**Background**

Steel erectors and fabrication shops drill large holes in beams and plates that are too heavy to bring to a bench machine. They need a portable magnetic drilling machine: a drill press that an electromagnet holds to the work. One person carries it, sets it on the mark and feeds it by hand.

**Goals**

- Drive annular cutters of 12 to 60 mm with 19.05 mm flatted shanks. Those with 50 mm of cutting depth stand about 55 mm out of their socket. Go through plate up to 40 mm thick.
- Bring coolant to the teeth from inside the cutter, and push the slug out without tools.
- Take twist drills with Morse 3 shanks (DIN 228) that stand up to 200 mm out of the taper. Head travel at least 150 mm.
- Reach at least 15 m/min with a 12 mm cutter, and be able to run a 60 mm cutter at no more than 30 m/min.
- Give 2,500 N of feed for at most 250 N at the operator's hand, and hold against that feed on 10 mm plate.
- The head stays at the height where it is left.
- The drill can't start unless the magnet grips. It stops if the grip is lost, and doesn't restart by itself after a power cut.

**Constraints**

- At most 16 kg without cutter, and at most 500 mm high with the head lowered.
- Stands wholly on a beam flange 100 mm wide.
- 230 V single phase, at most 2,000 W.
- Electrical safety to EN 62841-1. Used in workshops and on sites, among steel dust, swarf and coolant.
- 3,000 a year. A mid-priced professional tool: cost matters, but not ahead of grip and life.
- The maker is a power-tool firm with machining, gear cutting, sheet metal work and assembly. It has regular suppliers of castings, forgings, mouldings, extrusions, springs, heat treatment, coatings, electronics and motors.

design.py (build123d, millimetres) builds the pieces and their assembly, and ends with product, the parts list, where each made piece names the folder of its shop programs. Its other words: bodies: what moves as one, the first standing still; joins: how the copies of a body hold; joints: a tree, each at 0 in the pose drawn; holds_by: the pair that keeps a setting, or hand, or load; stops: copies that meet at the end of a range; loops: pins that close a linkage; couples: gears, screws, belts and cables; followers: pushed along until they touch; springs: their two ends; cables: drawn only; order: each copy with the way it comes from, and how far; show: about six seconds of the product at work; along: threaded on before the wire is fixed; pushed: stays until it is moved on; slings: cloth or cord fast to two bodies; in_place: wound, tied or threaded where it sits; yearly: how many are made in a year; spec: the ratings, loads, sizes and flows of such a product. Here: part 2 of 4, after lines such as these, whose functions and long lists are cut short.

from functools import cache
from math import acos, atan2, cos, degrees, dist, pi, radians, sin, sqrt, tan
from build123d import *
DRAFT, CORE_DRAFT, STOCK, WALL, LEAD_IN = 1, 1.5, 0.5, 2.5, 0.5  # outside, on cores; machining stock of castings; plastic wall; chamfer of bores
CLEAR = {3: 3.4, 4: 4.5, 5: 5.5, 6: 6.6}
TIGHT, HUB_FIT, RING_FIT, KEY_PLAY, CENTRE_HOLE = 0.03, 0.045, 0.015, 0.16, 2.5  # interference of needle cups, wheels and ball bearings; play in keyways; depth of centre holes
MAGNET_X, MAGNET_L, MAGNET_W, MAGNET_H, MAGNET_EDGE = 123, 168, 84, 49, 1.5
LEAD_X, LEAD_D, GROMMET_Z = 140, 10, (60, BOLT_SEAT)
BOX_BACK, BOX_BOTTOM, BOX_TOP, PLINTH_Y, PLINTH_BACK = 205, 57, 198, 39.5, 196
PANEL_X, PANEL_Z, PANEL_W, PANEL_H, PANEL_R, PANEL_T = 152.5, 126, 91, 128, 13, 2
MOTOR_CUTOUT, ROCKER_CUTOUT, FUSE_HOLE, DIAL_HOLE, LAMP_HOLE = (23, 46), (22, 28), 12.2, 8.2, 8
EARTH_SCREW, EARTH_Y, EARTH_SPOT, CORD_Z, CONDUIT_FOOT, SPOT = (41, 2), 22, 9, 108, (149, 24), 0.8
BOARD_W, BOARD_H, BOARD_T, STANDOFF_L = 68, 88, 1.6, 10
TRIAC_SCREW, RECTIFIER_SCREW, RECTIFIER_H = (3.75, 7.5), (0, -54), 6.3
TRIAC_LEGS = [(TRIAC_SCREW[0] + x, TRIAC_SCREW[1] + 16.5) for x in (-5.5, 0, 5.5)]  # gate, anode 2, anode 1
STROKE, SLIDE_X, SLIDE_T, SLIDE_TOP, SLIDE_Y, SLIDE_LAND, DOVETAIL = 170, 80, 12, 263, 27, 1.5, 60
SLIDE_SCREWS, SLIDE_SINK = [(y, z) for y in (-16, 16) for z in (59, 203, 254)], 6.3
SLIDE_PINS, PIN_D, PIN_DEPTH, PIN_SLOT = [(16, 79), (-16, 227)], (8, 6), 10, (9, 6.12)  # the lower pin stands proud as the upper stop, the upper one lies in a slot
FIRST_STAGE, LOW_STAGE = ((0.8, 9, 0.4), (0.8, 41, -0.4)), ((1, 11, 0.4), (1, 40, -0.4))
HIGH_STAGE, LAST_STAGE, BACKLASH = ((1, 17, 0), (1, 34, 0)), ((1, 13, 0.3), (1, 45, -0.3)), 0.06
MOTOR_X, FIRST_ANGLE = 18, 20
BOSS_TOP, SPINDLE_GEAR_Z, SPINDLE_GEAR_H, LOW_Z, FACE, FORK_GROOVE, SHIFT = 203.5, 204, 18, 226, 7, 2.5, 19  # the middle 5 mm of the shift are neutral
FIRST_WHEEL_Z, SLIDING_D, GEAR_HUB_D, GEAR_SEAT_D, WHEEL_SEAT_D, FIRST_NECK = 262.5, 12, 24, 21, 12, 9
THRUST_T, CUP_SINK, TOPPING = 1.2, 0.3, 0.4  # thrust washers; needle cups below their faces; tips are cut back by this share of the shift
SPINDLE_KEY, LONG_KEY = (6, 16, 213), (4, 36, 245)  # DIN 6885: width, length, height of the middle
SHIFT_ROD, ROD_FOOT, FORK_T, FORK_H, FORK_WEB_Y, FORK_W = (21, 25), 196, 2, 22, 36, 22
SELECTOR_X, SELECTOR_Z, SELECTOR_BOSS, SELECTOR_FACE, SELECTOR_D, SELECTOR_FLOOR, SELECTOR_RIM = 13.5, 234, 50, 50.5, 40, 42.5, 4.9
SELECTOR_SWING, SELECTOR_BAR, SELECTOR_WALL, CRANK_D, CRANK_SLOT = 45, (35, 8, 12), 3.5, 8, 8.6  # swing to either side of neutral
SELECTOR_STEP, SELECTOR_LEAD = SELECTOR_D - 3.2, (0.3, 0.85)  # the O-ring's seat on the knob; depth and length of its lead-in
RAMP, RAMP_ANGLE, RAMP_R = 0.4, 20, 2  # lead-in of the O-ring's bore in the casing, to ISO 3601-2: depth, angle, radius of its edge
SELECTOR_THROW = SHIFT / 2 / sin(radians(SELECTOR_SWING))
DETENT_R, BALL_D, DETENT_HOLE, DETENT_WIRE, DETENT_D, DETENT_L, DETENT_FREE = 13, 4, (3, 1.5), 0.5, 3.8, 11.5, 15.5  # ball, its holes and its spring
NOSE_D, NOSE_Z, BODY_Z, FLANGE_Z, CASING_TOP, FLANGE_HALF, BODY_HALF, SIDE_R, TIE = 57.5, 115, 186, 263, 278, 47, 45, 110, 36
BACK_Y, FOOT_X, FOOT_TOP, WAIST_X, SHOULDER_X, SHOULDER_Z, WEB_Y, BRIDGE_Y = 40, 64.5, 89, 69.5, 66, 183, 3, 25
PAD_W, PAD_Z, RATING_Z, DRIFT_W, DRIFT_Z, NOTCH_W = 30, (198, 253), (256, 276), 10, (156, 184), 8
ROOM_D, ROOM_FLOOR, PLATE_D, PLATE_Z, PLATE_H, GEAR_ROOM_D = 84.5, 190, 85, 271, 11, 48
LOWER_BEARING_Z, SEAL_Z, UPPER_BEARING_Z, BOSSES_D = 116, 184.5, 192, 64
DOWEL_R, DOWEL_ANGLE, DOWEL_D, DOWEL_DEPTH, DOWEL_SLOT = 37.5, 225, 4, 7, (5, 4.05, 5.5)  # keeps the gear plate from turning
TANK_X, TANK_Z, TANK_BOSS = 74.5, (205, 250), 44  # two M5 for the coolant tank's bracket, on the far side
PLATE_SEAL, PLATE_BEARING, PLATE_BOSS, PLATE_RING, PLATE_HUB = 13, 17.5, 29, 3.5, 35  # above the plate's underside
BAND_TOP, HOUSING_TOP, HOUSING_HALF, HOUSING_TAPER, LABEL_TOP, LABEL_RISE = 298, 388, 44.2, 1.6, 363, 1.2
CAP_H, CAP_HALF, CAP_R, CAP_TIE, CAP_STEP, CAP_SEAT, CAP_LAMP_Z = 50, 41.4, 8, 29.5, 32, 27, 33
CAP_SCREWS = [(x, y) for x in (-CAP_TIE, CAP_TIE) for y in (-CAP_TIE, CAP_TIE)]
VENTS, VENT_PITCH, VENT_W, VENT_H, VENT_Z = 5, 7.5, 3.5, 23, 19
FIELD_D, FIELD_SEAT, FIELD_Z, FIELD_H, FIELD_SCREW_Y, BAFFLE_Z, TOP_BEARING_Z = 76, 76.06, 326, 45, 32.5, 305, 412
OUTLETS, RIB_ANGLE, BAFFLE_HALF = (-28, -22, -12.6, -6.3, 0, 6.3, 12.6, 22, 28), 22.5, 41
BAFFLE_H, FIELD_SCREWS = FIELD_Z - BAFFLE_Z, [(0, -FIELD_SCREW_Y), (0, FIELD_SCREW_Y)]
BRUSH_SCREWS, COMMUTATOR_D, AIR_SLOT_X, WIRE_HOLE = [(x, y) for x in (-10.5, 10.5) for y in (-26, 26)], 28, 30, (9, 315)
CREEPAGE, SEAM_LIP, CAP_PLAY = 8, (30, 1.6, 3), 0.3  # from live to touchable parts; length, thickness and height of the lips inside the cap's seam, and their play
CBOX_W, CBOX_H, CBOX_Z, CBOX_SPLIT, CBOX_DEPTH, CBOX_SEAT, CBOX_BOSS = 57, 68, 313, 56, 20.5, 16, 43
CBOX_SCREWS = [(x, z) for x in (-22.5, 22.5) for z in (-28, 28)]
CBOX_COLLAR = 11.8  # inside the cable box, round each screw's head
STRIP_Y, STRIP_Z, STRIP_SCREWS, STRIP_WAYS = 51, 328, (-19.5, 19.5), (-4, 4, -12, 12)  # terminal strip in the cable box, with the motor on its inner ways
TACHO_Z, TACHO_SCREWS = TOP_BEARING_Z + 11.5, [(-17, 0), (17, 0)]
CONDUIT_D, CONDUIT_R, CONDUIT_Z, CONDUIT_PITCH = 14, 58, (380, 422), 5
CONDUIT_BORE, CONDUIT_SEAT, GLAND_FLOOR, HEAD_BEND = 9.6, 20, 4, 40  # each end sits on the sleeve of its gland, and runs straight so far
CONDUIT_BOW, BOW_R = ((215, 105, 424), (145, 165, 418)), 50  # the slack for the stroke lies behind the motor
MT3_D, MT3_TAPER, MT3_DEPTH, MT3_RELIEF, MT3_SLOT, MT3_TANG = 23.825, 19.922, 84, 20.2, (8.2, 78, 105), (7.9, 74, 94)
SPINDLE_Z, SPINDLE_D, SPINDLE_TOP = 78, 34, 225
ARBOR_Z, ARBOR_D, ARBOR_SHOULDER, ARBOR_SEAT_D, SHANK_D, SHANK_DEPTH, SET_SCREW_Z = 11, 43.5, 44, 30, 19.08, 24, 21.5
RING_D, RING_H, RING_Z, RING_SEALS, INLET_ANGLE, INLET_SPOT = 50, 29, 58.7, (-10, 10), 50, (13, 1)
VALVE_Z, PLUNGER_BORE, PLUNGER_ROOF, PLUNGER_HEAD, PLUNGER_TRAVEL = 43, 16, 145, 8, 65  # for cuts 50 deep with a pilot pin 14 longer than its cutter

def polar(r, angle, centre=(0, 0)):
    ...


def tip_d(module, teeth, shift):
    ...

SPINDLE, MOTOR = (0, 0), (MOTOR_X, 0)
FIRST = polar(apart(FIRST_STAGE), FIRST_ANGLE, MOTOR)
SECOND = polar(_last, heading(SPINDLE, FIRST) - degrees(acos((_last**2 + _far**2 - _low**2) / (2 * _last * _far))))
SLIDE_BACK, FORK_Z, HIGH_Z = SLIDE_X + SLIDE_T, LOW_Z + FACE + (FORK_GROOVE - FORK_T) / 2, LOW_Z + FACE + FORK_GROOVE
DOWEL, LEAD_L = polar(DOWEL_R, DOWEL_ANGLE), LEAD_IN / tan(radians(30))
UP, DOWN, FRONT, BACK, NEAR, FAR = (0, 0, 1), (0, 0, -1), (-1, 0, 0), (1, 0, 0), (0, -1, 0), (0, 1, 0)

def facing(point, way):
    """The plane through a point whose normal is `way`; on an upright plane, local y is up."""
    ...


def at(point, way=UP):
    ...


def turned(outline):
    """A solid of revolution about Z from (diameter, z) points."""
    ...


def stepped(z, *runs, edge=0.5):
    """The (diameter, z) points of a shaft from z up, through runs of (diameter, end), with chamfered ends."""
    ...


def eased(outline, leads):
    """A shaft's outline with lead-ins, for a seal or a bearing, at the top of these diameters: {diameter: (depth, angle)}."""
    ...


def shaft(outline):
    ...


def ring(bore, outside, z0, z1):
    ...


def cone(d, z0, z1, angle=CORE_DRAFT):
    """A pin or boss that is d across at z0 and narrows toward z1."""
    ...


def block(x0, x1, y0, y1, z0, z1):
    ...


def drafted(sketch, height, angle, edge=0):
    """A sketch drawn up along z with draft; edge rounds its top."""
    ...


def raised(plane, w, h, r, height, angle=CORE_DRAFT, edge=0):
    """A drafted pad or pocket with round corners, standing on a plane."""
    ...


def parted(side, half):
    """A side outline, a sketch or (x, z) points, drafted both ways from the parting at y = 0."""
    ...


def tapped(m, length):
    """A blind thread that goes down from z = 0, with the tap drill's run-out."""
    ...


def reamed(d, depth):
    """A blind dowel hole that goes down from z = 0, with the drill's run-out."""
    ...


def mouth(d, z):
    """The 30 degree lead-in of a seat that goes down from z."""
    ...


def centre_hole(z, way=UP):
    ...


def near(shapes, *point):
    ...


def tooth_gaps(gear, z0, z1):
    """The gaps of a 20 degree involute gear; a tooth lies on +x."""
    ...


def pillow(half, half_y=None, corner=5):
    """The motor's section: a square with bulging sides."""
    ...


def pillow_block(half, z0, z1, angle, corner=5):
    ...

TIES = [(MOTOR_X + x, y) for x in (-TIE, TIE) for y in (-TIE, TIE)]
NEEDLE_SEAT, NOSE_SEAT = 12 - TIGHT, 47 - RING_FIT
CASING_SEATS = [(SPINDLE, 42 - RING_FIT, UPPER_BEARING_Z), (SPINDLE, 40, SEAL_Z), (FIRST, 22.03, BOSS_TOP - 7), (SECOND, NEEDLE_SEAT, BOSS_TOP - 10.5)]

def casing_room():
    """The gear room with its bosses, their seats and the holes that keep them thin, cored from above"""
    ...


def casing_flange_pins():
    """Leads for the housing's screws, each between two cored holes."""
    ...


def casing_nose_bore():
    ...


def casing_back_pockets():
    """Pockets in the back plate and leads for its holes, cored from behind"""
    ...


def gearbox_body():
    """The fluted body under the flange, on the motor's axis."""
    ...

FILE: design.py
@cache
def casing_casting():
    back = SLIDE_X + 2 * STOCK + 0.2
    with BuildPart() as part:
        with BuildSketch() as plan:
            Circle(NOSE_D / 2)
            Polygon((0, -WEB_Y), (WAIST_X, -WEB_Y), (WAIST_X + 0.6, -BACK_Y), (back, -BACK_Y), (back, BACK_Y), (WAIST_X + 0.6, BACK_Y), (WAIST_X, WEB_Y), (0, WEB_Y), align=None)
            fillet([near(plan.vertices(), NOSE_D / 2, y) for y in (-WEB_Y, WEB_Y)], 3)
            fillet([near(plan.vertices(), WAIST_X, y) for y in (-WEB_Y, WEB_Y)], 4)
        extrude(amount=BODY_Z + 7)
        with BuildSketch(mode=Mode.PRIVATE) as side:
            Polygon((-40, NOSE_Z - 2 * STOCK), (33, NOSE_Z - 2 * STOCK), (FOOT_X + 2, FOOT_TOP - 2), (90, FOOT_TOP - 2), (90, FLANGE_Z), (-40, FLANGE_Z), align=None)
            fillet(near(side.vertices(), 33, NOSE_Z), 4)
        add(parted(side.sketch, BACK_Y + 1), mode=Mode.INTERSECT)
        add(parted([(FOOT_X, MAGNET_H + 0.5), (back + 1, MAGNET_H + 0.5), (back + 1, FOOT_TOP + 1), (FOOT_X + 2, FOOT_TOP + 1), (FOOT_X, FOOT_TOP - 1)], BACK_Y))
        add(parted([(WAIST_X + 1, SHOULDER_Z - 5), (back + 1, SHOULDER_Z - 5), (back + 1, FLANGE_Z), (SHOULDER_X, FLANGE_Z), (SHOULDER_X, SHOULDER_Z)], BACK_Y))
        with BuildPart() as bridge:
            add(parted([(36, BODY_Z + 4), (WAIST_X + 3, SHOULDER_Z - 29), (SLIDE_X, SHOULDER_Z - 29), (SLIDE_X, FLANGE_Z - 1), (36, FLANGE_Z - 1)], BRIDGE_Y))
            fillet([near(bridge.edges(), 54, y, SHOULDER_Z - 12) for y in (-BRIDGE_Y, BRIDGE_Y)], 6)
        split(bisect_by=Plane.YZ.offset(SLIDE_X + STOCK), keep=Keep.BOTTOM)
        with BuildPart():
            add(Pos(*MOTOR) * pillow_block(FLANGE_HALF, FLANGE_Z - 1, CASING_TOP + STOCK, 0))
            for side in (-1, 1):
                split(bisect_by=Plane((0, side * (TIE - 4.5), FLANGE_Z)).rotated((side * 0.6, 0, 0)))
        add(Pos(*MOTOR) * gearbox_body())
        for way, (z0, z1), half in ((FRONT, PAD_Z, FLANGE_HALF), (FRONT, RATING_Z, FLANGE_HALF), (NEAR, PAD_Z, BODY_HALF)):
            with BuildPart() as pad:
                add(raised(facing((MOTOR_X + (half - 3) * way[0], (half - 3) * way[1], (z0 + z1) / 2), way), PAD_W + 1, z1 - z0 + 1, 2, 5, 5))
                with Locations(MOTOR):
                    add(pillow_block(half + LABEL_RISE, BODY_Z, CASING_TOP, 0), mode=Mode.INTERSECT)
                if way == FRONT:
                    add(parted([(-half, z0), (0, z0), (0, z1), (-half, z1)], PAD_W), mode=Mode.INTERSECT)
        with Locations(at((SELECTOR_X, 0, SELECTOR_Z), FAR)):
            add(cone(SELECTOR_BOSS + 0.5, BRIDGE_Y + 1, SELECTOR_FACE, DRAFT))
            add(cone(SELECTOR_D - 2 * STOCK, SELECTOR_FACE + 1, SELECTOR_FLOOR + STOCK), mode=Mode.SUBTRACT)
        with Locations([at((TANK_X, 0, z), FAR) for z in TANK_Z]):
            add(cone(10.4, BACK_Y - 1, TANK_BOSS, 3))
        add(raised(facing((SELECTOR_X - SELECTOR_BOSS / 2, SELECTOR_FACE + 1, SELECTOR_Z), NEAR), 5, 5, 1, 4, 3), mode=Mode.SUBTRACT)  # index notch
        with BuildSketch(mode=Mode.PRIVATE) as drift:
            SlotOverall(DRIFT_Z[1] - DRIFT_Z[0], DRIFT_W, rotation=90)
        with Locations([at((0, -way[1] * NOSE_D / 2, sum(DRIFT_Z) / 2), way) for way in (NEAR, FAR)]):
            add(drafted(drift.sketch, 14, 3), mode=Mode.SUBTRACT)
        add([casing_room(), *casing_flange_pins(), casing_nose_bore(), casing_back_pockets()], mode=Mode.SUBTRACT)
    return part.part


SELECTOR_GROOVE = (41.2, SELECTOR_FLOOR + 5, 1.6)  # snap ring SB 40: diameter, place, width
RAMP_FOOT = SELECTOR_GROOVE[1] - RAMP / tan(radians(RAMP_ANGLE))
SNAP_RING_W, SNAP_RING_T = 2.3, 1.5  # closed to the bore, it still passes the knob's bar
ON_FLOOR, CRANK_END = at((SELECTOR_X, SELECTOR_FLOOR, SELECTOR_Z), FAR), SELECTOR_SWING - degrees((CRANK_SLOT - CRANK_D) / 2 / SELECTOR_THROW)
DETENTS = [polar(DETENT_R, angle) for angle in (-SELECTOR_SWING, 0, SELECTOR_SWING)]  # second gear, neutral, first gear
CASING_MOUTHS = [(MOTOR, PLATE_D, CASING_TOP), *[(centre, d, BOSS_TOP) for centre, d, _ in CASING_SEATS[::2]]]


def selector_bore():
    """The selector's bore; a rounded lead-in takes the O-ring from the snap ring's groove to its seat"""
    r, (d, y, width) = SELECTOR_D / 2, SELECTOR_GROOVE
    with BuildPart() as part:
        with BuildSketch(Plane.XZ) as section:
            Polygon((0, SELECTOR_FLOOR), (r, SELECTOR_FLOOR), (r, RAMP_FOOT), (r + RAMP, y), (0, y), align=None)
            fillet(near(section.vertices(), r, RAMP_FOOT), RAMP_R)
        revolve(axis=Axis.Z)
        add([cone(d, y, y + width, 0), cone(SELECTOR_D, y, SELECTOR_FACE, 0), mouth(SELECTOR_D, SELECTOR_FACE)])
    return part.part


def make_gear_casing():
    with BuildPart() as part:
        add(casing_casting())
        add(block(-NOSE_D, SLIDE_X, -NOSE_D, NOSE_D, 0, CASING_TOP), mode=Mode.INTERSECT)
        add(shaft(stepped(NOSE_Z - 2, (NOSE_D + 1, NOSE_Z), (NOSE_SEAT, LOWER_BEARING_Z + 9), edge=0)), mode=Mode.SUBTRACT)  # 61906
        for centre, d, floor in (*CASING_SEATS, (MOTOR, PLATE_D, PLATE_Z), (MOTOR, BOSSES_D, BOSS_TOP), (SPINDLE, GEAR_ROOM_D, BOSS_TOP),
                                 *[(tie, CLEAR[5], FLANGE_Z - 0.5) for tie in TIES]):
            with Locations(centre):
                add(cone(d, CASING_TOP, floor, 0), mode=Mode.SUBTRACT)
        add([*[Pos(*centre) * mouth(d, top) for centre, d, top in CASING_MOUTHS], at((0, 0, NOSE_Z), DOWN) * mouth(NOSE_SEAT, 0)], mode=Mode.SUBTRACT)
        add([Pos(*SHIFT_ROD, BOSS_TOP) * reamed(6, BOSS_TOP - ROD_FOOT), Pos(*MOTOR) * Pos(*DOWEL, PLATE_Z) * reamed(DOWEL_D, DOWEL_DEPTH)], mode=Mode.SUBTRACT)
        with Locations(at((SELECTOR_X, 0, SELECTOR_Z), FAR)):
            add(selector_bore(), mode=Mode.SUBTRACT)
        with BuildSketch(Plane(ON_FLOOR)):  # the ends of this slot stop the knob
            SlotArc(Edge.make_circle(SELECTOR_THROW, Plane.XY, 180 - CRANK_END, 180 + CRANK_END), CRANK_SLOT)
        extrude(amount=-SELECTOR_WALL - STOCK, mode=Mode.SUBTRACT)
        with Locations([ON_FLOOR * Pos(*p) for p in DETENTS]):
            Hole(DETENT_HOLE[0] / 2, DETENT_HOLE[1])
        with Locations([at((TANK_X, TANK_BOSS, z), FAR) for z in TANK_Z]):
            Hole(2.5, 9)
        with BuildSketch(facing((SLIDE_X, 0, MAGNET_H), FRONT)):
            SlotCenterToCenter(2 * (RING_Z - MAGNET_H), NOTCH_W, rotation=90)
        extrude(amount=20, mode=Mode.SUBTRACT)
        with Locations([at((SLIDE_X, y, z), BACK) for y, z in SLIDE_SCREWS]):
            add(tapped(6, 10), mode=Mode.SUBTRACT)
        add([at((SLIDE_X, *pin), BACK) * reamed(d, PIN_DEPTH) for pin, d in zip(SLIDE_PINS, PIN_D)], mode=Mode.SUBTRACT)
    return part.part


PLATE_HOLES = [((x - MOTOR_X, y), d, depth) for (x, y), d, depth in ((FIRST, NEEDLE_SEAT, 10.5), (SECOND, NEEDLE_SEAT, 10.5), (SHIFT_ROD, 6, 6))]  # two HK0810, the shift rod
PLATE_RIM = [(PLATE_D - 1.6, 0), (PLATE_D - 0.04, 1.2), (PLATE_D - 0.04, PLATE_H)]
PLATE_BORE = stepped(0, (18, PLATE_SEAL), (21, PLATE_BEARING), (28, PLATE_BOSS), edge=0)  # shaft seal, 6001
PLATE_MOUTHS = ((21, PLATE_BEARING), (28, PLATE_BOSS))
PLATE_GROOVES = ((82, PLATE_RING - 1.2, 2.4), (29.4, PLATE_BEARING + 8, 1.3))  # O-ring, DIN 472 circlip: diameter, height, width


@cache
def plate_casting():
    with BuildPart() as part:
        add(cone(PLATE_D + 3 * STOCK, -STOCK, PLATE_H + STOCK, DRAFT))
        add(cone(PLATE_D - 9, PLATE_H + 1, 4, 3), mode=Mode.SUBTRACT)
        add([cone(PLATE_HUB, 3, PLATE_BOSS + STOCK, DRAFT), Pos(*DOWEL) * cone(9, 3, DOWEL_SLOT[2] + 2.5, 3)])
        for centre, d, depth in PLATE_HOLES:
            with Locations(centre):
                add(cone(1.2 * d + 3.6, 3, depth + 3.5, 3))
                add(cone(d - 2 * STOCK, -STOCK, depth - STOCK, 3), mode=Mode.SUBTRACT)
        for d, floor in PLATE_BORE[::2]:
            add(cone(d - STOCK, PLATE_BOSS + STOCK, floor + STOCK if floor else -STOCK, 0.8), mode=Mode.SUBTRACT)
    return part.part

def make_gear_plate():
    """Closes the gear room inside the motor housing's skirt"""
    with BuildPart() as part:
        add(plate_casting())
        add(shaft([*PLATE_RIM, (PLATE_D - 14, PLATE_H), (PLATE_D - 14, PLATE_BOSS)]), mode=Mode.INTERSECT)
        (outer, z0, w0), (inner, z1, w1) = PLATE_GROOVES
        add([shaft(PLATE_BORE), ring(outer, PLATE_D, z0, z0 + w0), cone(inner, z1, z1 + w1, 0), *[mouth(*m) for m in PLATE_MOUTHS]], mode=Mode.SUBTRACT)
        with BuildSketch():
            with Locations(DOWEL):
                SlotOverall(*DOWEL_SLOT[:2], rotation=DOWEL_ANGLE)
        extrude(amount=DOWEL_SLOT[2], mode=Mode.SUBTRACT)
        for centre, d, depth in PLATE_HOLES:
            with Locations(at((*centre, 0), DOWN)):
                add(cone(d, 0, -depth, 0) if d > 6 else reamed(d, depth), mode=Mode.SUBTRACT)
    return part.part


def key_place(d, key):
    """The floor of a keyway on the +x side of a shaft of diameter d; DIN 6885."""
    return facing((d / 2 - key[0] / 2 - 0.5, 0, key[2]), BACK)


def make_key(d, key):
    with BuildPart() as part:
        with BuildSketch(key_place(d, key)):
            SlotOverall(key[1], key[0], rotation=90)
        extrude(amount=key[0])
    return part.part


def keyway_top(d, key):
    return d / 2 + key[0] / 2 - 0.2

def morse_d(z):
    return MT3_D - (z - SPINDLE_Z) / MT3_TAPER


SPINDLE_LEADS = {30: (1, 20), 28: (0.8, 30)}  # for the 61906, and a short one for the seal, so that the ground land passes the whole seal
SPINDLE_OUTLINE = eased(stepped(SPINDLE_Z, (SPINDLE_D, LOWER_BEARING_Z), (30, LOWER_BEARING_Z + 12), (28, UPPER_BEARING_Z - 0.5), (20, SPINDLE_TOP)), SPINDLE_LEADS)
SOCKET = [(MT3_D, SPINDLE_Z), (MT3_RELIEF, SPINDLE_Z + (MT3_D - MT3_RELIEF) * MT3_TAPER), (MT3_RELIEF, SPINDLE_Z + MT3_DEPTH),
          (0, SPINDLE_Z + MT3_DEPTH + MT3_RELIEF / 2 / tan(radians(70)))]
SPINDLE_GROOVE = (19, SPINDLE_GEAR_Z + SPINDLE_GEAR_H, 1.3)  # DIN 471 circlip 20


def make_spindle():
    width, start, end = MT3_SLOT
    with BuildPart() as part:
        add(shaft(SPINDLE_OUTLINE))
        d, z, w = SPINDLE_GROOVE
        add([turned([(0, SPINDLE_Z), *SOCKET]), ring(d, 21, z, z + w), make_key(20, SPINDLE_KEY), centre_hole(SPINDLE_TOP)], mode=Mode.SUBTRACT)
        with BuildSketch(Plane.XZ):
            with Locations((0, SPINDLE_Z + (start + end) / 2)):
                SlotOverall(end - start, width, rotation=90)
        extrude(amount=SPINDLE_D, both=True, mode=Mode.SUBTRACT)
    return part.part


# Gear blanks: outline, teeth, their face, bore, key
SPINDLE_GEAR = (stepped(0, (27, 1), (tip_d(*LAST_STAGE[1]), SPINDLE_GEAR_H), edge=0.3), LAST_STAGE[1], (1, SPINDLE_GEAR_H), 20.02, SPINDLE_KEY)
LOW_WHEEL = (stepped(0, (tip_d(*LOW_STAGE[1]), FACE), (GEAR_HUB_D, FACE + FORK_GROOVE), (GEAR_SEAT_D + HUB_FIT, 2 * FACE + FORK_GROOVE)), LOW_STAGE[1], (0, FACE), SLIDING_D, LONG_KEY)
HIGH_WHEEL = (stepped(0, (tip_d(*HIGH_STAGE[1]), FACE)), HIGH_STAGE[1], (0, FACE), GEAR_SEAT_D, None)
FIRST_WHEEL = (stepped(0, (tip_d(*FIRST_STAGE[1]), FACE), edge=0.3), FIRST_STAGE[1], (0, FACE), WHEEL_SEAT_D, None)


def wheel(outline, gear, face, bore, key):
    with BuildPart() as part:
        add(shaft(outline))
        with Locations(at((0, 0, 0), DOWN)):
            CounterSinkHole(bore / 2, bore / 2 + LEAD_IN, counter_sink_angle=90)
        add(tooth_gaps(gear, *face), mode=Mode.SUBTRACT)
        if key:
            add(block(0, keyway_top(bore, key), -(key[0] + KEY_PLAY) / 2, (key[0] + KEY_PLAY) / 2, 0, outline[-1][1]), mode=Mode.SUBTRACT)
    return part.part


def make_spindle_gear():
    return wheel(*SPINDLE_GEAR)


def make_low_wheel():
    return wheel(*LOW_WHEEL)


def make_high_wheel():
    return wheel(*HIGH_WHEEL)


def make_first_wheel():
    return wheel(*FIRST_WHEEL)


# Pinions that are cut on their shafts: teeth, from, to
LAST_PINION, PINION_NECK = (LAST_STAGE[0], BOSS_TOP + THRUST_T, SPINDLE_GEAR_Z + SPINDLE_GEAR_H), 11
LOW_PINION, HIGH_PINION = (LOW_STAGE[0], LOW_Z - 1, LOW_Z + FACE), (HIGH_STAGE[0], HIGH_Z + SHIFT, FIRST_WHEEL_Z)
TOP_SHOULDER = FIRST_WHEEL_Z + FACE  # carries a thrust washer, 0.3 under the gear plate
PINION_OUTLINE = stepped(BOSS_TOP - 9.5, (7.98, LAST_PINION[1]), (tip_d(*LAST_STAGE[0]), LAST_PINION[2]), (PINION_NECK, LOW_Z + LEAD_IN),
                         (SLIDING_D - 0.04, TOP_SHOULDER), (7.98, PLATE_Z + 9.5))
FIRST_OUTLINE = stepped(BOSS_TOP - 7, (8, BOSS_TOP), (9.6, BOSS_TOP + 8), (FIRST_NECK, LOW_PINION[1]), (tip_d(*LOW_STAGE[0]), LOW_PINION[2]), (FIRST_NECK, HIGH_PINION[1]),
                        (tip_d(*HIGH_STAGE[0]), FIRST_WHEEL_Z), (WHEEL_SEAT_D + HUB_FIT, TOP_SHOULDER), (7.98, PLATE_Z + 9.5))


def make_pinion_shaft():
    with BuildPart() as part:
        add(shaft(PINION_OUTLINE))
        add([tooth_gaps(*LAST_PINION), make_key(SLIDING_D, LONG_KEY), centre_hole(PINION_OUTLINE[-1][1])], mode=Mode.SUBTRACT)
    return part.part


def make_first_shaft():
    with BuildPart() as part:
        add(shaft(FIRST_OUTLINE))
        add([tooth_gaps(*LOW_PINION), tooth_gaps(*HIGH_PINION), centre_hole(FIRST_OUTLINE[0][1], DOWN)], mode=Mode.SUBTRACT)
    return part.part


FORK_WEB, FORK_ROD_HOLE, FORK_SLOT_SIZE, FORK_CLEAR = FORK_WEB_Y - SHIFT_ROD[1], 6.2, (9.5, 4.1), 1.2
FORK_SLOT = (SELECTOR_X + (SHIFT / 2 + SELECTOR_THROW) / 2 - SHIFT_ROD[0], SELECTOR_Z - SHIFT / 2 - FORK_Z)  # the middle of the pin's way


def fork_leg(blade):
    """A leg's outline about the rod; the blade reaches the double gear's groove."""
    mouth = (SECOND[0] - SHIFT_ROD[0], SECOND[1] - SHIFT_ROD[1])
    with BuildSketch() as leg:
        with Locations((0, FORK_WEB - 2 * FORK_T)):
            Rectangle(FORK_W, 5, align=(Align.CENTER, Align.MAX))
        Polygon((-FORK_W / 2, 2), (-6, -4), (6, -4), (FORK_W / 2, 2), align=None)
        if blade:
            Polygon((-6, -4), (mouth[0] - 11, mouth[1] + 9), (mouth[0] + 4, mouth[1] + 12), (6, -4), align=None)
            with Locations(mouth):
                Circle(15.3)
                Circle(GEAR_HUB_D / 2 + 0.3, mode=Mode.SUBTRACT)
                Rectangle(40, 20, align=(Align.CENTER, Align.MAX), mode=Mode.SUBTRACT)
            with Locations((FIRST[0] - SHIFT_ROD[0], FIRST[1] - SHIFT_ROD[1])):
                Circle(tip_d(*HIGH_STAGE[0]) / 2 + FORK_CLEAR, mode=Mode.SUBTRACT)
        else:
            Polygon((-6, -4), (-3, -7), (3, -7), (6, -4), align=None)
        Circle(FORK_ROD_HOLE / 2, mode=Mode.SUBTRACT)
    return leg.sketch


def make_fork():
    """A bent strip that slides on the shift rod; the blade's underside is z = 0"""
    with BuildPart() as part:
        with BuildSketch(Plane.YZ):
            with Locations((FORK_WEB - 10, FORK_T - FORK_H / 2)):
                RectangleRounded(20, FORK_H, 2 * FORK_T)
                RectangleRounded(20 - 2 * FORK_T, FORK_H - 2 * FORK_T, FORK_T, mode=Mode.SUBTRACT)
        extrude(amount=FORK_W / 2, both=True)
        split(bisect_by=Plane.XZ.offset(2 * FORK_T - FORK_WEB), keep=Keep.BOTTOM)
        extrude(fork_leg(True), FORK_T, UP)
        extrude(Pos(0, 0, FORK_T - FORK_H) * fork_leg(False), FORK_T, UP)
        with BuildSketch(Plane.XZ.offset(-FORK_WEB)):
            with Locations(FORK_SLOT):
                SlotOverall(*FORK_SLOT_SIZE)
        extrude(amount=FORK_T, mode=Mode.SUBTRACT)
    return part.part


def make_selector_pin():
    return Pos(-SELECTOR_THROW, 0, -11.5) * shaft(stepped(0, (4, 19), (3, 21), (4, 25), edge=0.4))


BALL_Z = sqrt(BALL_D**2 - DETENT_HOLE[0]**2) / 2  # the ball's middle above the floor, when it lies in a hole
DETENT_Z, BALL_LIFT = BALL_Z + sqrt(BALL_D**2 - (DETENT_D - 2 * DETENT_WIRE)**2) / 2, BALL_D / 2 - BALL_Z


def make_selector_knob():
    """The underside of its rim is z = 0; the step has a lead-in and enters a greased O-ring; one end of the bar holds the crank pin, the other the detent"""
    with BuildPart() as part:
        add(shaft([(SELECTOR_STEP - 2 * SELECTOR_LEAD[0], 0), *stepped(SELECTOR_LEAD[1], (SELECTOR_STEP, 2.6), (SELECTOR_D - 0.5, SELECTOR_RIM), edge=0)]))
        add(raised(Plane.XY.offset(SELECTOR_RIM), *SELECTOR_BAR[:2], 3, SELECTOR_BAR[2], 2, 2))
        add([cone(SELECTOR_D - 8, 0, 2.5, 3), raised(Plane.XY.offset(2), 17, 3.6, 1.5, SELECTOR_BAR[2], 2)], mode=Mode.SUBTRACT)
        add([Pos(x, 0) * cone(CRANK_D + 0.1, 2.6, end, DRAFT) for x, end in ((-SELECTOR_THROW, -4), (DETENT_R, 0))])
        add([make_selector_pin(), Pos(DETENT_R, 0) * cone(BALL_D + 0.3, 0, DETENT_Z + DETENT_L, 0.55)], mode=Mode.SUBTRACT)
    return part.part


def make_detent_spring():
    return ring(DETENT_D - 2 * DETENT_WIRE, DETENT_D, 0, DETENT_L)


ARBOR_OUTLINE = [(ARBOR_D - 6, ARBOR_Z), (ARBOR_D, ARBOR_Z + 3), (ARBOR_D, ARBOR_SHOULDER), (ARBOR_SEAT_D - 0.1, ARBOR_SHOULDER), (ARBOR_SEAT_D - 0.1, SPINDLE_Z - 2),
                 (ARBOR_SEAT_D - 1.5, SPINDLE_Z - 1), *[(morse_d(z) + TIGHT, z) for z in (SPINDLE_Z - 1, SPINDLE_Z + MT3_TANG[1] - 2)],
                 (19.1, SPINDLE_Z + MT3_TANG[1] - 2), (19.1, SPINDLE_Z + MT3_TANG[2] - 1), (17.1, SPINDLE_Z + MT3_TANG[2])]
ARBOR_GROOVES = ((28.6, RING_Z + RING_H / 2 + 0.1, 1.6), (25, RING_Z - 3, 6), (16.8, VALVE_Z - 4.1, 1.1))  # DIN 471 circlip 30, coolant channel, snap ring


def make_arbor():
    with BuildPart() as part:
        add(shaft(ARBOR_OUTLINE))
        *outer, (inner, z1, w1) = ARBOR_GROOVES
        add([shaft(stepped(ARBOR_Z, (SHANK_D, ARBOR_Z + SHANK_DEPTH), (PLUNGER_BORE, PLUNGER_ROOF), edge=0)), *[ring(d, ARBOR_D, z, z + w) for d, z, w in outer],
             cone(inner, z1, z1 + w1, 0), centre_hole(ARBOR_OUTLINE[-1][1]), at((0, 0, ARBOR_Z), DOWN) * mouth(SHANK_D, 0)], mode=Mode.SUBTRACT)
        with BuildSketch(Plane.XZ):
            with Locations([(side * (MT3_TANG[0] / 2 + 10), SPINDLE_Z + MT3_TANG[1] + 20) for side in (-1, 1)]):
                RectangleRounded(20, 40, 7)
        extrude(amount=SHANK_D, both=True, mode=Mode.SUBTRACT)
        for way, z, d in ((FRONT, SET_SCREW_Z, 10), (NEAR, SET_SCREW_Z, 10), (FAR, RING_Z, 4)):
            with Locations(at((0, 0, z), way)):
                add(cone(d, 0, ARBOR_D, 0), mode=Mode.SUBTRACT)
    return part.part


RING_OUTLINE, STOP_ROD_D, STOP_ROD_END = stepped(-RING_H / 2, (RING_D, RING_H / 2)), 6, SLIDE_X - 1
STOP_ROD_M, STOP_ROD_THREAD, STOP_ROD_RELIEF, COLLAR_AF, COLLAR_H, COLLAR_SPOT = 5, 9, (3.8, 1.2), 8, 4, (10, 0.6)  # the rod's thread, collar and spot face
COLLAR_X = RING_D / 2 - COLLAR_SPOT[1]
RING_GROOVES = [(33.3, z - 1.35, 2.7) for z in RING_SEALS]  # O-rings


def make_coolant_ring():
    with BuildPart() as part:
        add(shaft(RING_OUTLINE))
        Hole(ARBOR_SEAT_D / 2)
        add([cone(d, z, z + w, 0) for d, z, w in RING_GROOVES], mode=Mode.SUBTRACT)
        with Locations(at((RING_D / 2, 0, 0), BACK)):
            CounterBoreHole(STOP_ROD_M / 2, COLLAR_SPOT[0] / 2, COLLAR_SPOT[1], 12)
        with Locations(Rot(0, 0, INLET_ANGLE) * at((RING_D / 2, 0, 0), BACK)):
            CounterBoreHole(3, INLET_SPOT[0] / 2, INLET_SPOT[1], 12)
    return part.part


STOP_ROD_OUTLINE = stepped(-STOP_ROD_THREAD, (STOP_ROD_M, 0), (COLLAR_SPOT[0], COLLAR_H), (STOP_ROD_D, STOP_ROD_END - COLLAR_X), edge=0.6)


def make_stop_rod():
    """Screwed into the ring with anaerobic thread sealant, until its hexagon collar is tight on the spot face."""
    with BuildPart() as part:
        with BuildSketch():
            RegularPolygon(COLLAR_AF / 2, 6, major_radius=False)
        extrude(amount=STOP_ROD_END, both=True)
        add(shaft(STOP_ROD_OUTLINE), mode=Mode.INTERSECT)
        add([ring(STOP_ROD_RELIEF[0], COLLAR_AF, -STOP_ROD_RELIEF[1], 0), centre_hole(STOP_ROD_OUTLINE[-1][1])], mode=Mode.SUBTRACT)
    return part.part


PLUNGER_OUTLINE, PLUNGER_AF = stepped(-5, (6, 0), (11.8, 2), (PLUNGER_BORE - 0.1, PLUNGER_HEAD), (9, PLUNGER_ROOF - PLUNGER_TRAVEL - VALVE_Z)), 12


def make_plunger():
    """Coolant valve and slug ejector; the pilot pin lifts its nose, and the coolant passes its flats"""
    with BuildPart() as part:
        Box(PLUNGER_AF, PLUNGER_AF, 2 * PLUNGER_OUTLINE[-1][1])
        add(shaft(PLUNGER_OUTLINE), mode=Mode.INTERSECT)
    return part.part


SPRING_D, SPRING_WIRE, SPRING_L, SPRING_FREE = 14.5, 1.2, PLUNGER_ROOF - VALVE_Z - PLUNGER_HEAD, 111


def make_ejector_spring():
    return ring(SPRING_D - 2 * SPRING_WIRE, SPRING_D, 0, SPRING_L)


# ---------------------------------------------------------------- the motor's mouldings, on the motor's axis

def housing_skin():
    with BuildPart() as part:
        add(pillow_block(FLANGE_HALF, CASING_TOP, BAND_TOP, DRAFT))
        add(pillow_block(HOUSING_HALF, BAND_TOP, HOUSING_TOP, HOUSING_TAPER))
        with BuildPart():
            add([block(-FLANGE_HALF, 0, -PAD_W / 2, PAD_W / 2, BAND_TOP, HOUSING_TOP), block(-PAD_W / 2, PAD_W / 2, -FLANGE_HALF, 0, BAND_TOP, LABEL_TOP)])
            add(pillow_block(HOUSING_HALF + LABEL_RISE, BAND_TOP, HOUSING_TOP, HOUSING_TAPER), mode=Mode.INTERSECT)
    return part.part


def bridge_block(length, z1):
    with BuildPart() as part:
        with BuildSketch(Plane.XY.offset(HOUSING_TOP - WALL)):
            Rectangle(length, COMMUTATOR_D + 5)
        extrude(amount=z1 - HOUSING_TOP + WALL, taper=3)
    return part.part


def housing_openings():
    """The room under the bearing bridge, the seat in which the 608 floats in a rubber sleeve, and the air slots in the deck"""
    seat = shaft(stepped(TOP_BEARING_Z, (24.6, TOP_BEARING_Z + 8), (16, TACHO_Z), edge=0))
    return [bridge_block(38, TOP_BEARING_Z), seat, *[raised(Plane((x, 0, HOUSING_TOP - WALL)), 9, 24, 4, WALL, 3) for x in (-AIR_SLOT_X, AIR_SLOT_X)]]


def housing_outlets():
    """Air outlets in the back of the skirt"""
    return [raised(facing((FLANGE_HALF + 1 - abs(y) / 9, y, BAND_TOP - 9.5), FRONT), 4.5, 12, 1, 7) for y in OUTLETS]


def housing_wire_hole():
    return at((WIRE_HOLE[0], 0, WIRE_HOLE[1]), FAR) * cone(8, FLANGE_HALF, FIELD_D / 2 + 1)


def seam_lip():
    """Stands on the deck inside the cap, between a live brush holder and the seam"""
    length, thick, height = SEAM_LIP
    with BuildSketch() as outline:
        add(pillow(CAP_HALF - WALL - CAP_PLAY))
        add(pillow(CAP_HALF - WALL - CAP_PLAY - thick), mode=Mode.SUBTRACT)
        Rectangle(length, CAP_HALF, align=(Align.CENTER, Align.MIN), mode=Mode.INTERSECT)
    return Pos(0, 0, HOUSING_TOP) * drafted(outline.sketch, height, CORE_DRAFT)

@cache
def housing_moulding():
    deck, field_top = HOUSING_TOP - WALL, FIELD_Z + FIELD_H
    with BuildPart() as part:
        with BuildPart() as base:
            add(raised(facing((0, FIELD_D / 2 - 2, CBOX_Z), FAR), CBOX_W + 0.7, CBOX_H + 0.7, 7, CBOX_SPLIT - FIELD_D / 2 + 2, DRAFT))
            add(raised(facing((0, CBOX_SPLIT, CBOX_Z), NEAR), CBOX_W - 2 * WALL, CBOX_H - 2 * WALL, 4, CBOX_SPLIT - FIELD_D / 2 + 2), mode=Mode.SUBTRACT)
            with Locations([at((x, 0, CBOX_Z + z), FAR) for x, z in CBOX_SCREWS]):
                add(cone(9.6, FIELD_D / 2 - 2, CBOX_SPLIT, DRAFT))
                add(cone(3.5, CBOX_SPLIT, FIELD_D / 2, 0.55), mode=Mode.SUBTRACT)
            with Locations([at((x, 0, STRIP_Z), FAR) for x in STRIP_SCREWS]):
                add(cone(6.7, FIELD_D / 2 - 2, STRIP_Y, DRAFT))
                add(cone(2.35, STRIP_Y, STRIP_Y - 8.3, 0.55), mode=Mode.SUBTRACT)
        add([housing_skin(), bridge_block(38 + 2 * WALL + 0.5, TOP_BEARING_Z + WALL), cone(30, TOP_BEARING_Z + 1, TACHO_Z)])
        with PolarLocations(0, 2):
            add(seam_lip())
        with Locations(TACHO_SCREWS):
            add(cone(6.4, TOP_BEARING_Z + 1, TACHO_Z, DRAFT))
            add(cone(2.35, TACHO_Z, TACHO_Z - 8.3, 0.55), mode=Mode.SUBTRACT)
        with BuildPart(mode=Mode.SUBTRACT):
            add(pillow_block(FLANGE_HALF - WALL, CASING_TOP, BAND_TOP - WALL, DRAFT))
            add(pillow_block(HOUSING_HALF - WALL, BAND_TOP - WALL, deck, HOUSING_TAPER))
            with PolarLocations(0, 4):
                add(Pos(TIE, TIE) * cone(10.2, deck, CASING_TOP, 0.55), mode=Mode.SUBTRACT)
                add(Pos(CAP_TIE, CAP_TIE) * cone(10.6, deck, field_top + 0.5), mode=Mode.SUBTRACT)
            with BuildPart(mode=Mode.SUBTRACT):
                with PolarLocations(0, 8, start_angle=RIB_ANGLE):
                    add(Pos(FIELD_D / 2 + 6, 0) * raised(facing((0, 0, deck), DOWN), 20, 3.4, 1.2, deck - CASING_TOP, 0.55))
                add(shaft([(PLATE_D + 0.1, CASING_TOP), (PLATE_D + 0.1, PLATE_Z + PLATE_H), (FIELD_D + 4, PLATE_Z + PLATE_H), (FIELD_D + 1, FIELD_Z - 3), (FIELD_D - 0.1, FIELD_Z),
                           (FIELD_D - 0.92, field_top), (FIELD_D - 3.4, field_top), (FIELD_D - 3.8, deck)]), mode=Mode.SUBTRACT)
            for _, y in FIELD_SCREWS:
                add([Pos(0, y) * cone(8.8, deck, field_top), raised(facing((0, 1.2 * y, deck), DOWN), 2.5, 10, 1, deck - field_top, DRAFT)], mode=Mode.SUBTRACT)
            with Locations(BRUSH_SCREWS):
                add(cone(6, deck, deck - 7), mode=Mode.SUBTRACT)
        add([*housing_openings(), *housing_outlets(), housing_wire_hole()], mode=Mode.SUBTRACT)
        with PolarLocations(0, 4):
            add([Pos(TIE, TIE) * cone(4, CASING_TOP, BAND_TOP - 2, 0.55), Pos(CAP_TIE, CAP_TIE) * cone(4, HOUSING_TOP, field_top + 2.5, 0.55)], mode=Mode.SUBTRACT)
        with Locations(FIELD_SCREWS):
            add(cone(3.5, field_top, deck, 0.55), mode=Mode.SUBTRACT)
        with Locations(BRUSH_SCREWS):
            add(cone(2.35, HOUSING_TOP, HOUSING_TOP - 8, 0.55), mode=Mode.SUBTRACT)
    return part.part


def make_motor_housing():
    """Its ribs are bored, so that they hold the field along the whole stack"""
    with BuildPart() as part:
        add(housing_moulding())
        add(cone(FIELD_SEAT, FIELD_Z - 3, FIELD_Z + FIELD_H, 0), mode=Mode.SUBTRACT)
    return part.part


def cap_vents(way):
    return [raised(facing((way[0] * (CAP_HALF + 1), (k - VENTS // 2) * VENT_PITCH, VENT_Z), way).reverse(), VENT_W, VENT_H, 0.6, 6) for k in range(VENTS)]


def cap_lamp_hole():
    return at((0, 0, CAP_LAMP_Z), NEAR) * shaft(stepped(CAP_HALF - 5, (6, CAP_HALF - 0.2), (8.4, CAP_HALF + 2), edge=0))


def cap_screw_holes():
    return [Pos(*screw) * cone(6, 0, CAP_SEAT, 0.6) for screw in CAP_SCREWS]


def cap_dome(half, height, r):
    with BuildPart() as part:
        add(drafted(pillow(half, corner=0), height, DRAFT, r))
    return part.part


def make_cap():
    recess = lambda grow: raised(facing((CAP_TIE + 10, CAP_TIE + 10, CAP_H + 1), DOWN), 32 + 2 * grow, 32 + 2 * grow, 6 + grow, CAP_H + 1 - CAP_STEP + grow)
    with BuildPart() as part:
        add(cap_dome(CAP_HALF, CAP_H, CAP_R))
        with PolarLocations(0, 4):
            add(recess(0), mode=Mode.SUBTRACT)
        fillet([e for e in part.edges() if abs(e.center().X * e.center().Y) > CAP_TIE**2 and 1 < e.center().Z < CAP_STEP - 1], 5)
        with BuildPart():
            add(cap_dome(CAP_HALF + LABEL_RISE, CAP_H - 1.5, CAP_R))
            add(block(-PAD_W / 2 + 2, PAD_W / 2 - 2, -FLANGE_HALF, 0, 0, CAP_H), mode=Mode.INTERSECT)
        with BuildPart(mode=Mode.SUBTRACT):
            add(cap_dome(CAP_HALF - WALL, CAP_H - WALL, CAP_R - WALL))
            with PolarLocations(0, 4):
                add([recess(WALL), Pos(CAP_TIE, CAP_TIE) * cone(14, CAP_STEP, CAP_SEAT - WALL)], mode=Mode.SUBTRACT)
                add(raised(facing((CAP_TIE + 5, CAP_TIE + 5, CAP_STEP), DOWN), 20.4, 20.4, 5.2, CAP_STEP, DRAFT), mode=Mode.SUBTRACT)
        with Locations(CAP_SCREWS):
            add(cone(9.9, CAP_STEP, CAP_SEAT), mode=Mode.SUBTRACT)
        add([*cap_screw_holes(), *cap_vents(FRONT), *cap_vents(BACK), cap_lamp_hole()], mode=Mode.SUBTRACT)
    return part.part


GLAND_AXIS = at((0, 0, CBOX_DEPTH / 2), FAR)  # in the cable box, whose rim is z = 0 and whose top is +y


def cable_box_screw_holes():
    return [Pos(*screw) * cone(4.9, 0, CBOX_SEAT, 0.6) for screw in CBOX_SCREWS]


def cable_box_lead():
    return GLAND_AXIS * cone(10.2, CBOX_BOSS, CBOX_H / 2 - 4)


def cable_box_moulding():
    with BuildPart() as part:
        add(raised(Plane.XY, CBOX_W, CBOX_H, 6.7, CBOX_DEPTH, DRAFT, 2))
        with Locations(GLAND_AXIS):
            add(cone(17.5, CBOX_H / 2 - 2, CBOX_BOSS))
        with BuildPart(mode=Mode.SUBTRACT):
            add(raised(Plane.XY, CBOX_W - 2 * WALL, CBOX_H - 2 * WALL, 4, CBOX_DEPTH - WALL, DRAFT, 1))
            with Locations(CBOX_SCREWS):
                add(cone(CBOX_COLLAR, CBOX_DEPTH, CBOX_SEAT - WALL, DRAFT), mode=Mode.SUBTRACT)
        with Locations(CBOX_SCREWS):
            add(cone(10, CBOX_DEPTH - 1, 0, DRAFT))
            add(cone(8.6, CBOX_DEPTH, CBOX_SEAT), mode=Mode.SUBTRACT)
        add([*cable_box_screw_holes(), cable_box_lead()], mode=Mode.SUBTRACT)
    return part.part


def make_cable_box():
    with BuildPart() as part:
        add(cable_box_moulding())
        with Locations(GLAND_AXIS * Pos(0, 0, CBOX_BOSS)):
            Hole(6, 14)
    return part.part


def baffle_holes():
    post = shaft([(8.9, 0), (8.5, BAFFLE_H - WALL), (4.6, BAFFLE_H - WALL), (4.6, BAFFLE_H)])
    return [cone(50, 0, 6, 2), *[Pos(*screw) * post for screw in FIELD_SCREWS]]


def make_baffle():
    """Shuts the housing off above the fan, so that it draws through the motor; the field's screws hold it"""
    with BuildPart() as part:
        with BuildSketch():
            add(pillow(BAFFLE_HALF))
            with PolarLocations(FIELD_D / 2 + 0.7, 8, start_angle=RIB_ANGLE):
                Rectangle(12, 3, align=(Align.MIN, Align.CENTER), mode=Mode.SUBTRACT)
            with GridLocations(2 * TIE, 2 * TIE, 2, 2):
                Circle(5, mode=Mode.SUBTRACT)
        extrude(amount=2)
        add(cone(54.4, 2, 6, 3))
        with Locations(FIELD_SCREWS):
            add(cone(12.4, 0, BAFFLE_H, 0.6))
        add(baffle_holes(), mode=Mode.SUBTRACT)
    return part.part


# ---------------------------------------------------------------- bought parts

def socket_screw(outline, key, depth):
    with BuildPart() as part:
        add(shaft(outline))
        with BuildSketch(Plane.XY.offset(outline[-1][1])):
            RegularPolygon(key / 2, 6, major_radius=False)
        extrude(amount=-depth, mode=Mode.SUBTRACT)
    return part.part


def cap_screw(m, length):
    return socket_screw(stepped(-length, (m, 0), (1.5 * m + 1, m)), m - 1, m / 2)


def set_screw(m, length):
    return socket_screw(stepped(-length, (m, 0)), m / 2, 0.39 * length)


def pan_screw(d, length, head, height, point=0.5):
    with BuildPart() as part:
        add(shaft([(max(d - 2 * point, 1), -length), (d, point - length), (d, 0), (head, 0), (head, height / 2), (0.65 * head, height)]))
        with PolarLocations(0, 2, angular_range=180):
            add(block(-head / 4, head / 4, -d / 10, d / 10, height / 3, height), mode=Mode.SUBTRACT)
    return part.part


def tapping_screw(d, length):
    return pan_screw(d, length, 1.9 * d, 0.83 * d, 0.8 * d)


def nut(m, across, height):
    with BuildPart() as part:
        with BuildSketch():
            RegularPolygon(across / 2, 6, major_radius=False)
            Circle(m / 2, mode=Mode.SUBTRACT)
        extrude(amount=height)
    return part.part


def dowel(d, length):
    return shaft(stepped(0, (d, length), edge=d / 10))


def bearing(bore, outside, width):
    """Inner and outer ring."""
    middle = bore + 0.32 * (outside - bore)
    return ring(bore, middle, 0, width), ring(middle + 0.4, outside, 0, width)


def o_ring(bore, cord):
    return Solid.make_torus((bore + cord) / 2, cord / 2)


def circlip(inside, outside, thick):
    return ring(inside, outside, 0, thick) - block(0, outside, -inside / 10, inside / 10, 0, thick)


def tabs(points, z0, z1):
    return [block(x - 2.4, x + 2.4, y - 0.4, y + 0.4, z0, z1) for x, y in points]


ROCKER_TABS, ROCKER_DEPTH = [(-5.5, -7), (5.5, -7), (-5.5, 7), (5.5, 7)], 28  # live and neutral in, live and neutral out
MOTOR_TABS, MOTOR_DEPTH = [(-6, -15), (6, -15), (-6, 15), (6, 15), (0, 0)], 42  # live and neutral in, live and neutral out, holding coil
SMALL_TABS, DIAL_TABS, FUSE_DEPTH, DIAL_DEPTH, LAMP_DEPTH = [(0, -2), (0, 2)], [(0, -5), (0, 0), (0, 5)], 36, 16, 18
BUTTONS, BUTTON_TRAVEL, ROCKER_SWING = (10, -10), 3, 20


def snap_in(cutout, depth, points, bezel):
    """A switch body with its bezel, barbs and tabs; the panel's face is z = 0."""
    w, h = cutout[0] / 2 - 0.1, cutout[1] / 2 - 0.1
    with BuildPart() as part:
        add([block(-w, w, -h, h, 8 - depth, 0), block(-5, 5, -h - 0.6, h + 0.6, -PANEL_T - 3, -PANEL_T), *tabs(points, -depth, 8 - depth)])
        add(raised(Plane.XY, *bezel[:2], 0.8, bezel[2], 5))
    return part.part


def make_rocker_switch():
    return snap_in(ROCKER_CUTOUT, ROCKER_DEPTH, ROCKER_TABS, (27, 32, 2.5)) - block(-9.2, 9.2, -12.5, 12.5, -8, 3)


def make_rocker():
    with BuildPart() as part:
        with BuildSketch(Plane.YZ):
            Polygon((-11, -2), (11, -2), (11.5, 3), (0, 4.5), (-9, 8), (-11.5, 3), align=None)
        extrude(amount=9.1, both=True)
    return part.part


def make_motor_switch():
    with BuildPart() as part:
        add(snap_in(MOTOR_CUTOUT, MOTOR_DEPTH, MOTOR_TABS, (28.5, 52, 3)))
        with BuildSketch(Plane.YZ):
            Polygon((-4, 3), (23.5, 3), (23, 8), (6, 8), align=None)  # guard round the start button
        extrude(amount=12.5, both=True)
        add([block(-9.6, 9.6, y - 9.6, y + 9.6, -5 - BUTTON_TRAVEL, 9) for y in BUTTONS], mode=Mode.SUBTRACT)
    return part.part


def make_button(height):
    return raised(Plane.XY.offset(-5), 19, 19, 1, height + 5, 0, 0.8)


def make_fuse_holder():
    with BuildPart() as part:
        add([shaft(stepped(6 - FUSE_DEPTH, (12, 0), (18, 3), (15, 10))), *tabs(SMALL_TABS, -FUSE_DEPTH, 6 - FUSE_DEPTH)])
        add(block(-3.5, 3.5, -0.6, 0.6, 8.5, 10), mode=Mode.SUBTRACT)
    return part.part


def make_potentiometer():
    with BuildPart() as part:
        add([shaft(stepped(5 - DIAL_DEPTH, (17, -PANEL_T), (8, 5), edge=0)), *tabs(DIAL_TABS, -DIAL_DEPTH, 5 - DIAL_DEPTH)])
        add(cone(6.1, -8, 5, 0), mode=Mode.SUBTRACT)
    return part.part


def make_lamp(d, depth, wall, lens):
    """A snap-in lamp with its bezel, barb and two pins."""
    body = shaft([(d - 1, 5 - depth), (d + 0.8, -wall - 0.1), (d - 0.05, -wall - 0.1), (d - 0.05, 0), (d + 2, 0), (d + 2, 1), (d - 1, 1.2), (d - 1.4, lens - 0.5), (d - 3, lens)])
    return body + [Pos(*p) * cone(0.8, -depth, 5 - depth, 0) for p in SMALL_TABS]


def make_triac():
    """TO-220 on the rear panel's inner face, with its 13 mm legs bent up through the board."""
    x, y = TRIAC_SCREW
    with BuildPart() as part:
        add([block(x - 5, x + 5, y - 3, y + 13, 0, 1.3), block(x - 5, x + 5, y + 3.6, y + 13, 0, 4.5)])
        with Locations(TRIAC_SCREW):
            Hole(1.8)
        for root, leg in zip((x - 2.54, x, x + 2.54), TRIAC_LEGS):
            with BuildSketch(Plane.XY.offset(2.4)):
                Polygon((root - 0.4, y + 13), (root + 0.4, y + 13), (leg[0] + 0.4, leg[1]), (leg[0] - 0.4, leg[1]), align=None)
            extrude(amount=0.5)
            add(Pos(*leg) * cone(1, 2.2, STANDOFF_L + 0.5, 0))
    return part.part


RECTIFIER_LEADS, RECTIFIER_TIP = [(5.4, 5.4), (-5.4, -5.4), (-5.4, 5.4), (5.4, -5.4)], 14  # live, neutral, plus, minus


def make_rectifier():
    return raised(Plane.XY, 15.2, 15.2, 1, RECTIFIER_H, 0) + [Pos(*p) * cone(1, RECTIFIER_H, RECTIFIER_TIP, 0) for p in RECTIFIER_LEADS] - cone(3.8, 0, RECTIFIER_H, 0)


def make_cord_gland():
    return shaft(stepped(-8, (16, 0), (15.2, 5.5), (21.2, 20), (17, 25), edge=0)) + nut(12, 19, 3.5) - cone(9, -8, 25, 0)


def make_grommet():
    low, high = GROMMET_Z
    return shaft(stepped(low - 1.5, (15, low), (LEAD_D + 2, high), (14, high + 1.5), edge=0)) - cone(LEAD_D - 2, low - 2, high + 2, 0)


def make_conduit_gland():
    """Its claw snaps behind the conduit's first rib, and its sleeve carries the conduit from inside."""
    socket = shaft([(CONDUIT_D, GLAND_FLOOR), (CONDUIT_D, 8.2), (CONDUIT_D - 1, 8.2), (CONDUIT_D, 10)])
    return ring(8, 12, -8, 0) + nut(8, 17, 10) - socket + ring(8, CONDUIT_BORE - 0.1, 0, GLAND_FLOOR + CONDUIT_SEAT)


def make_plug():
    return shaft([(10, 0), (14, 22), (36, 34), (36, 54)]) + [Pos(x, 0) * cone(4.8, 54, 73, 0) for x in (-9.5, 9.5)]


CONDUIT_HEAD = (MOTOR_X, CBOX_SPLIT + CBOX_DEPTH / 2)


def conduit_path():
    with BuildLine() as path:
        FilletPolyline((*CONDUIT_FOOT, BOX_TOP - SPOT + GLAND_FLOOR), (*CONDUIT_FOOT, CONDUIT_Z[0]), *CONDUIT_BOW, (*CONDUIT_HEAD, CONDUIT_Z[1]), (*CONDUIT_HEAD, CBOX_Z + CBOX_BOSS + GLAND_FLOOR),
                       radius=(CONDUIT_R, BOW_R, BOW_R, HEAD_BEND))
    return path.wire()


def make_conduit():
    path = conduit_path()
    ribs = round(path.length / CONDUIT_PITCH)
    with BuildPart() as part:
        with BuildSketch(Plane(path @ 0)):
            Circle(CONDUIT_D / 2 - 1.3)
            Circle(CONDUIT_BORE / 2, mode=Mode.SUBTRACT)
        sweep(path=path)
        with Locations([Plane(path @ t, z_dir=path % t).location for t in ((k + 0.5) / ribs for k in range(ribs))]):
            add(ring(CONDUIT_D - 3.5, CONDUIT_D, -1.6, 1.6))
    return part.part


FIELD_TABS, BRUSH_TABS = [(11, 33), (11, 26)], [(12, -31), (12, 31)]


def make_field():
    top = FIELD_Z + FIELD_H
    with BuildPart() as part:
        add(ring(49, 70, FIELD_Z - 11, top + 9))
        add([block(-40, 40, y, y + 20, FIELD_Z - 11, top + 9) for y in (-40, 20)], mode=Mode.SUBTRACT)
        add([ring(47, FIELD_D, FIELD_Z, top), *tabs(FIELD_TABS, FIELD_Z - 6, FIELD_Z), *tabs(BRUSH_TABS, top, top + 5)])
        with Locations(FIELD_SCREWS):
            add(cone(4.6, FIELD_Z, top, 0), mode=Mode.SUBTRACT)
    return part.part


def make_armature():
    seat, fan, top = PLATE_Z + PLATE_BEARING + 8, PLATE_Z + PLATE_BOSS + 1.5, FIELD_Z + FIELD_H
    with BuildPart() as part:
        add(shaft(stepped(FIRST_WHEEL_Z, (tip_d(*FIRST_STAGE[0]), PLATE_Z + 3), (11.5, PLATE_Z + 5), (12, seat), (15, FIELD_Z - 11), (42, FIELD_Z), (46, top), (42, top + 11), (20, HOUSING_TOP - 2),
                          (COMMUTATOR_D, TOP_BEARING_Z - CREEPAGE), (11, TOP_BEARING_Z), (8, TOP_BEARING_Z + 7), (7.8, TACHO_Z + 0.5), (6, TACHO_Z + 5.5))))
        add(tooth_gaps(FIRST_STAGE[0], FIRST_WHEEL_Z, PLATE_Z), mode=Mode.SUBTRACT)
        add(turned([(14, fan), (39, fan), (39, fan - 14), (75, fan - 14), (75, fan - 12.5), (42, fan - 12.5), (42, fan + 1.5), (14, fan + 1.5)]))
        with PolarLocations(0, 12):
            add(block(20, 37, -0.6, 0.6, fan - 13, fan + 1))
    return part.part
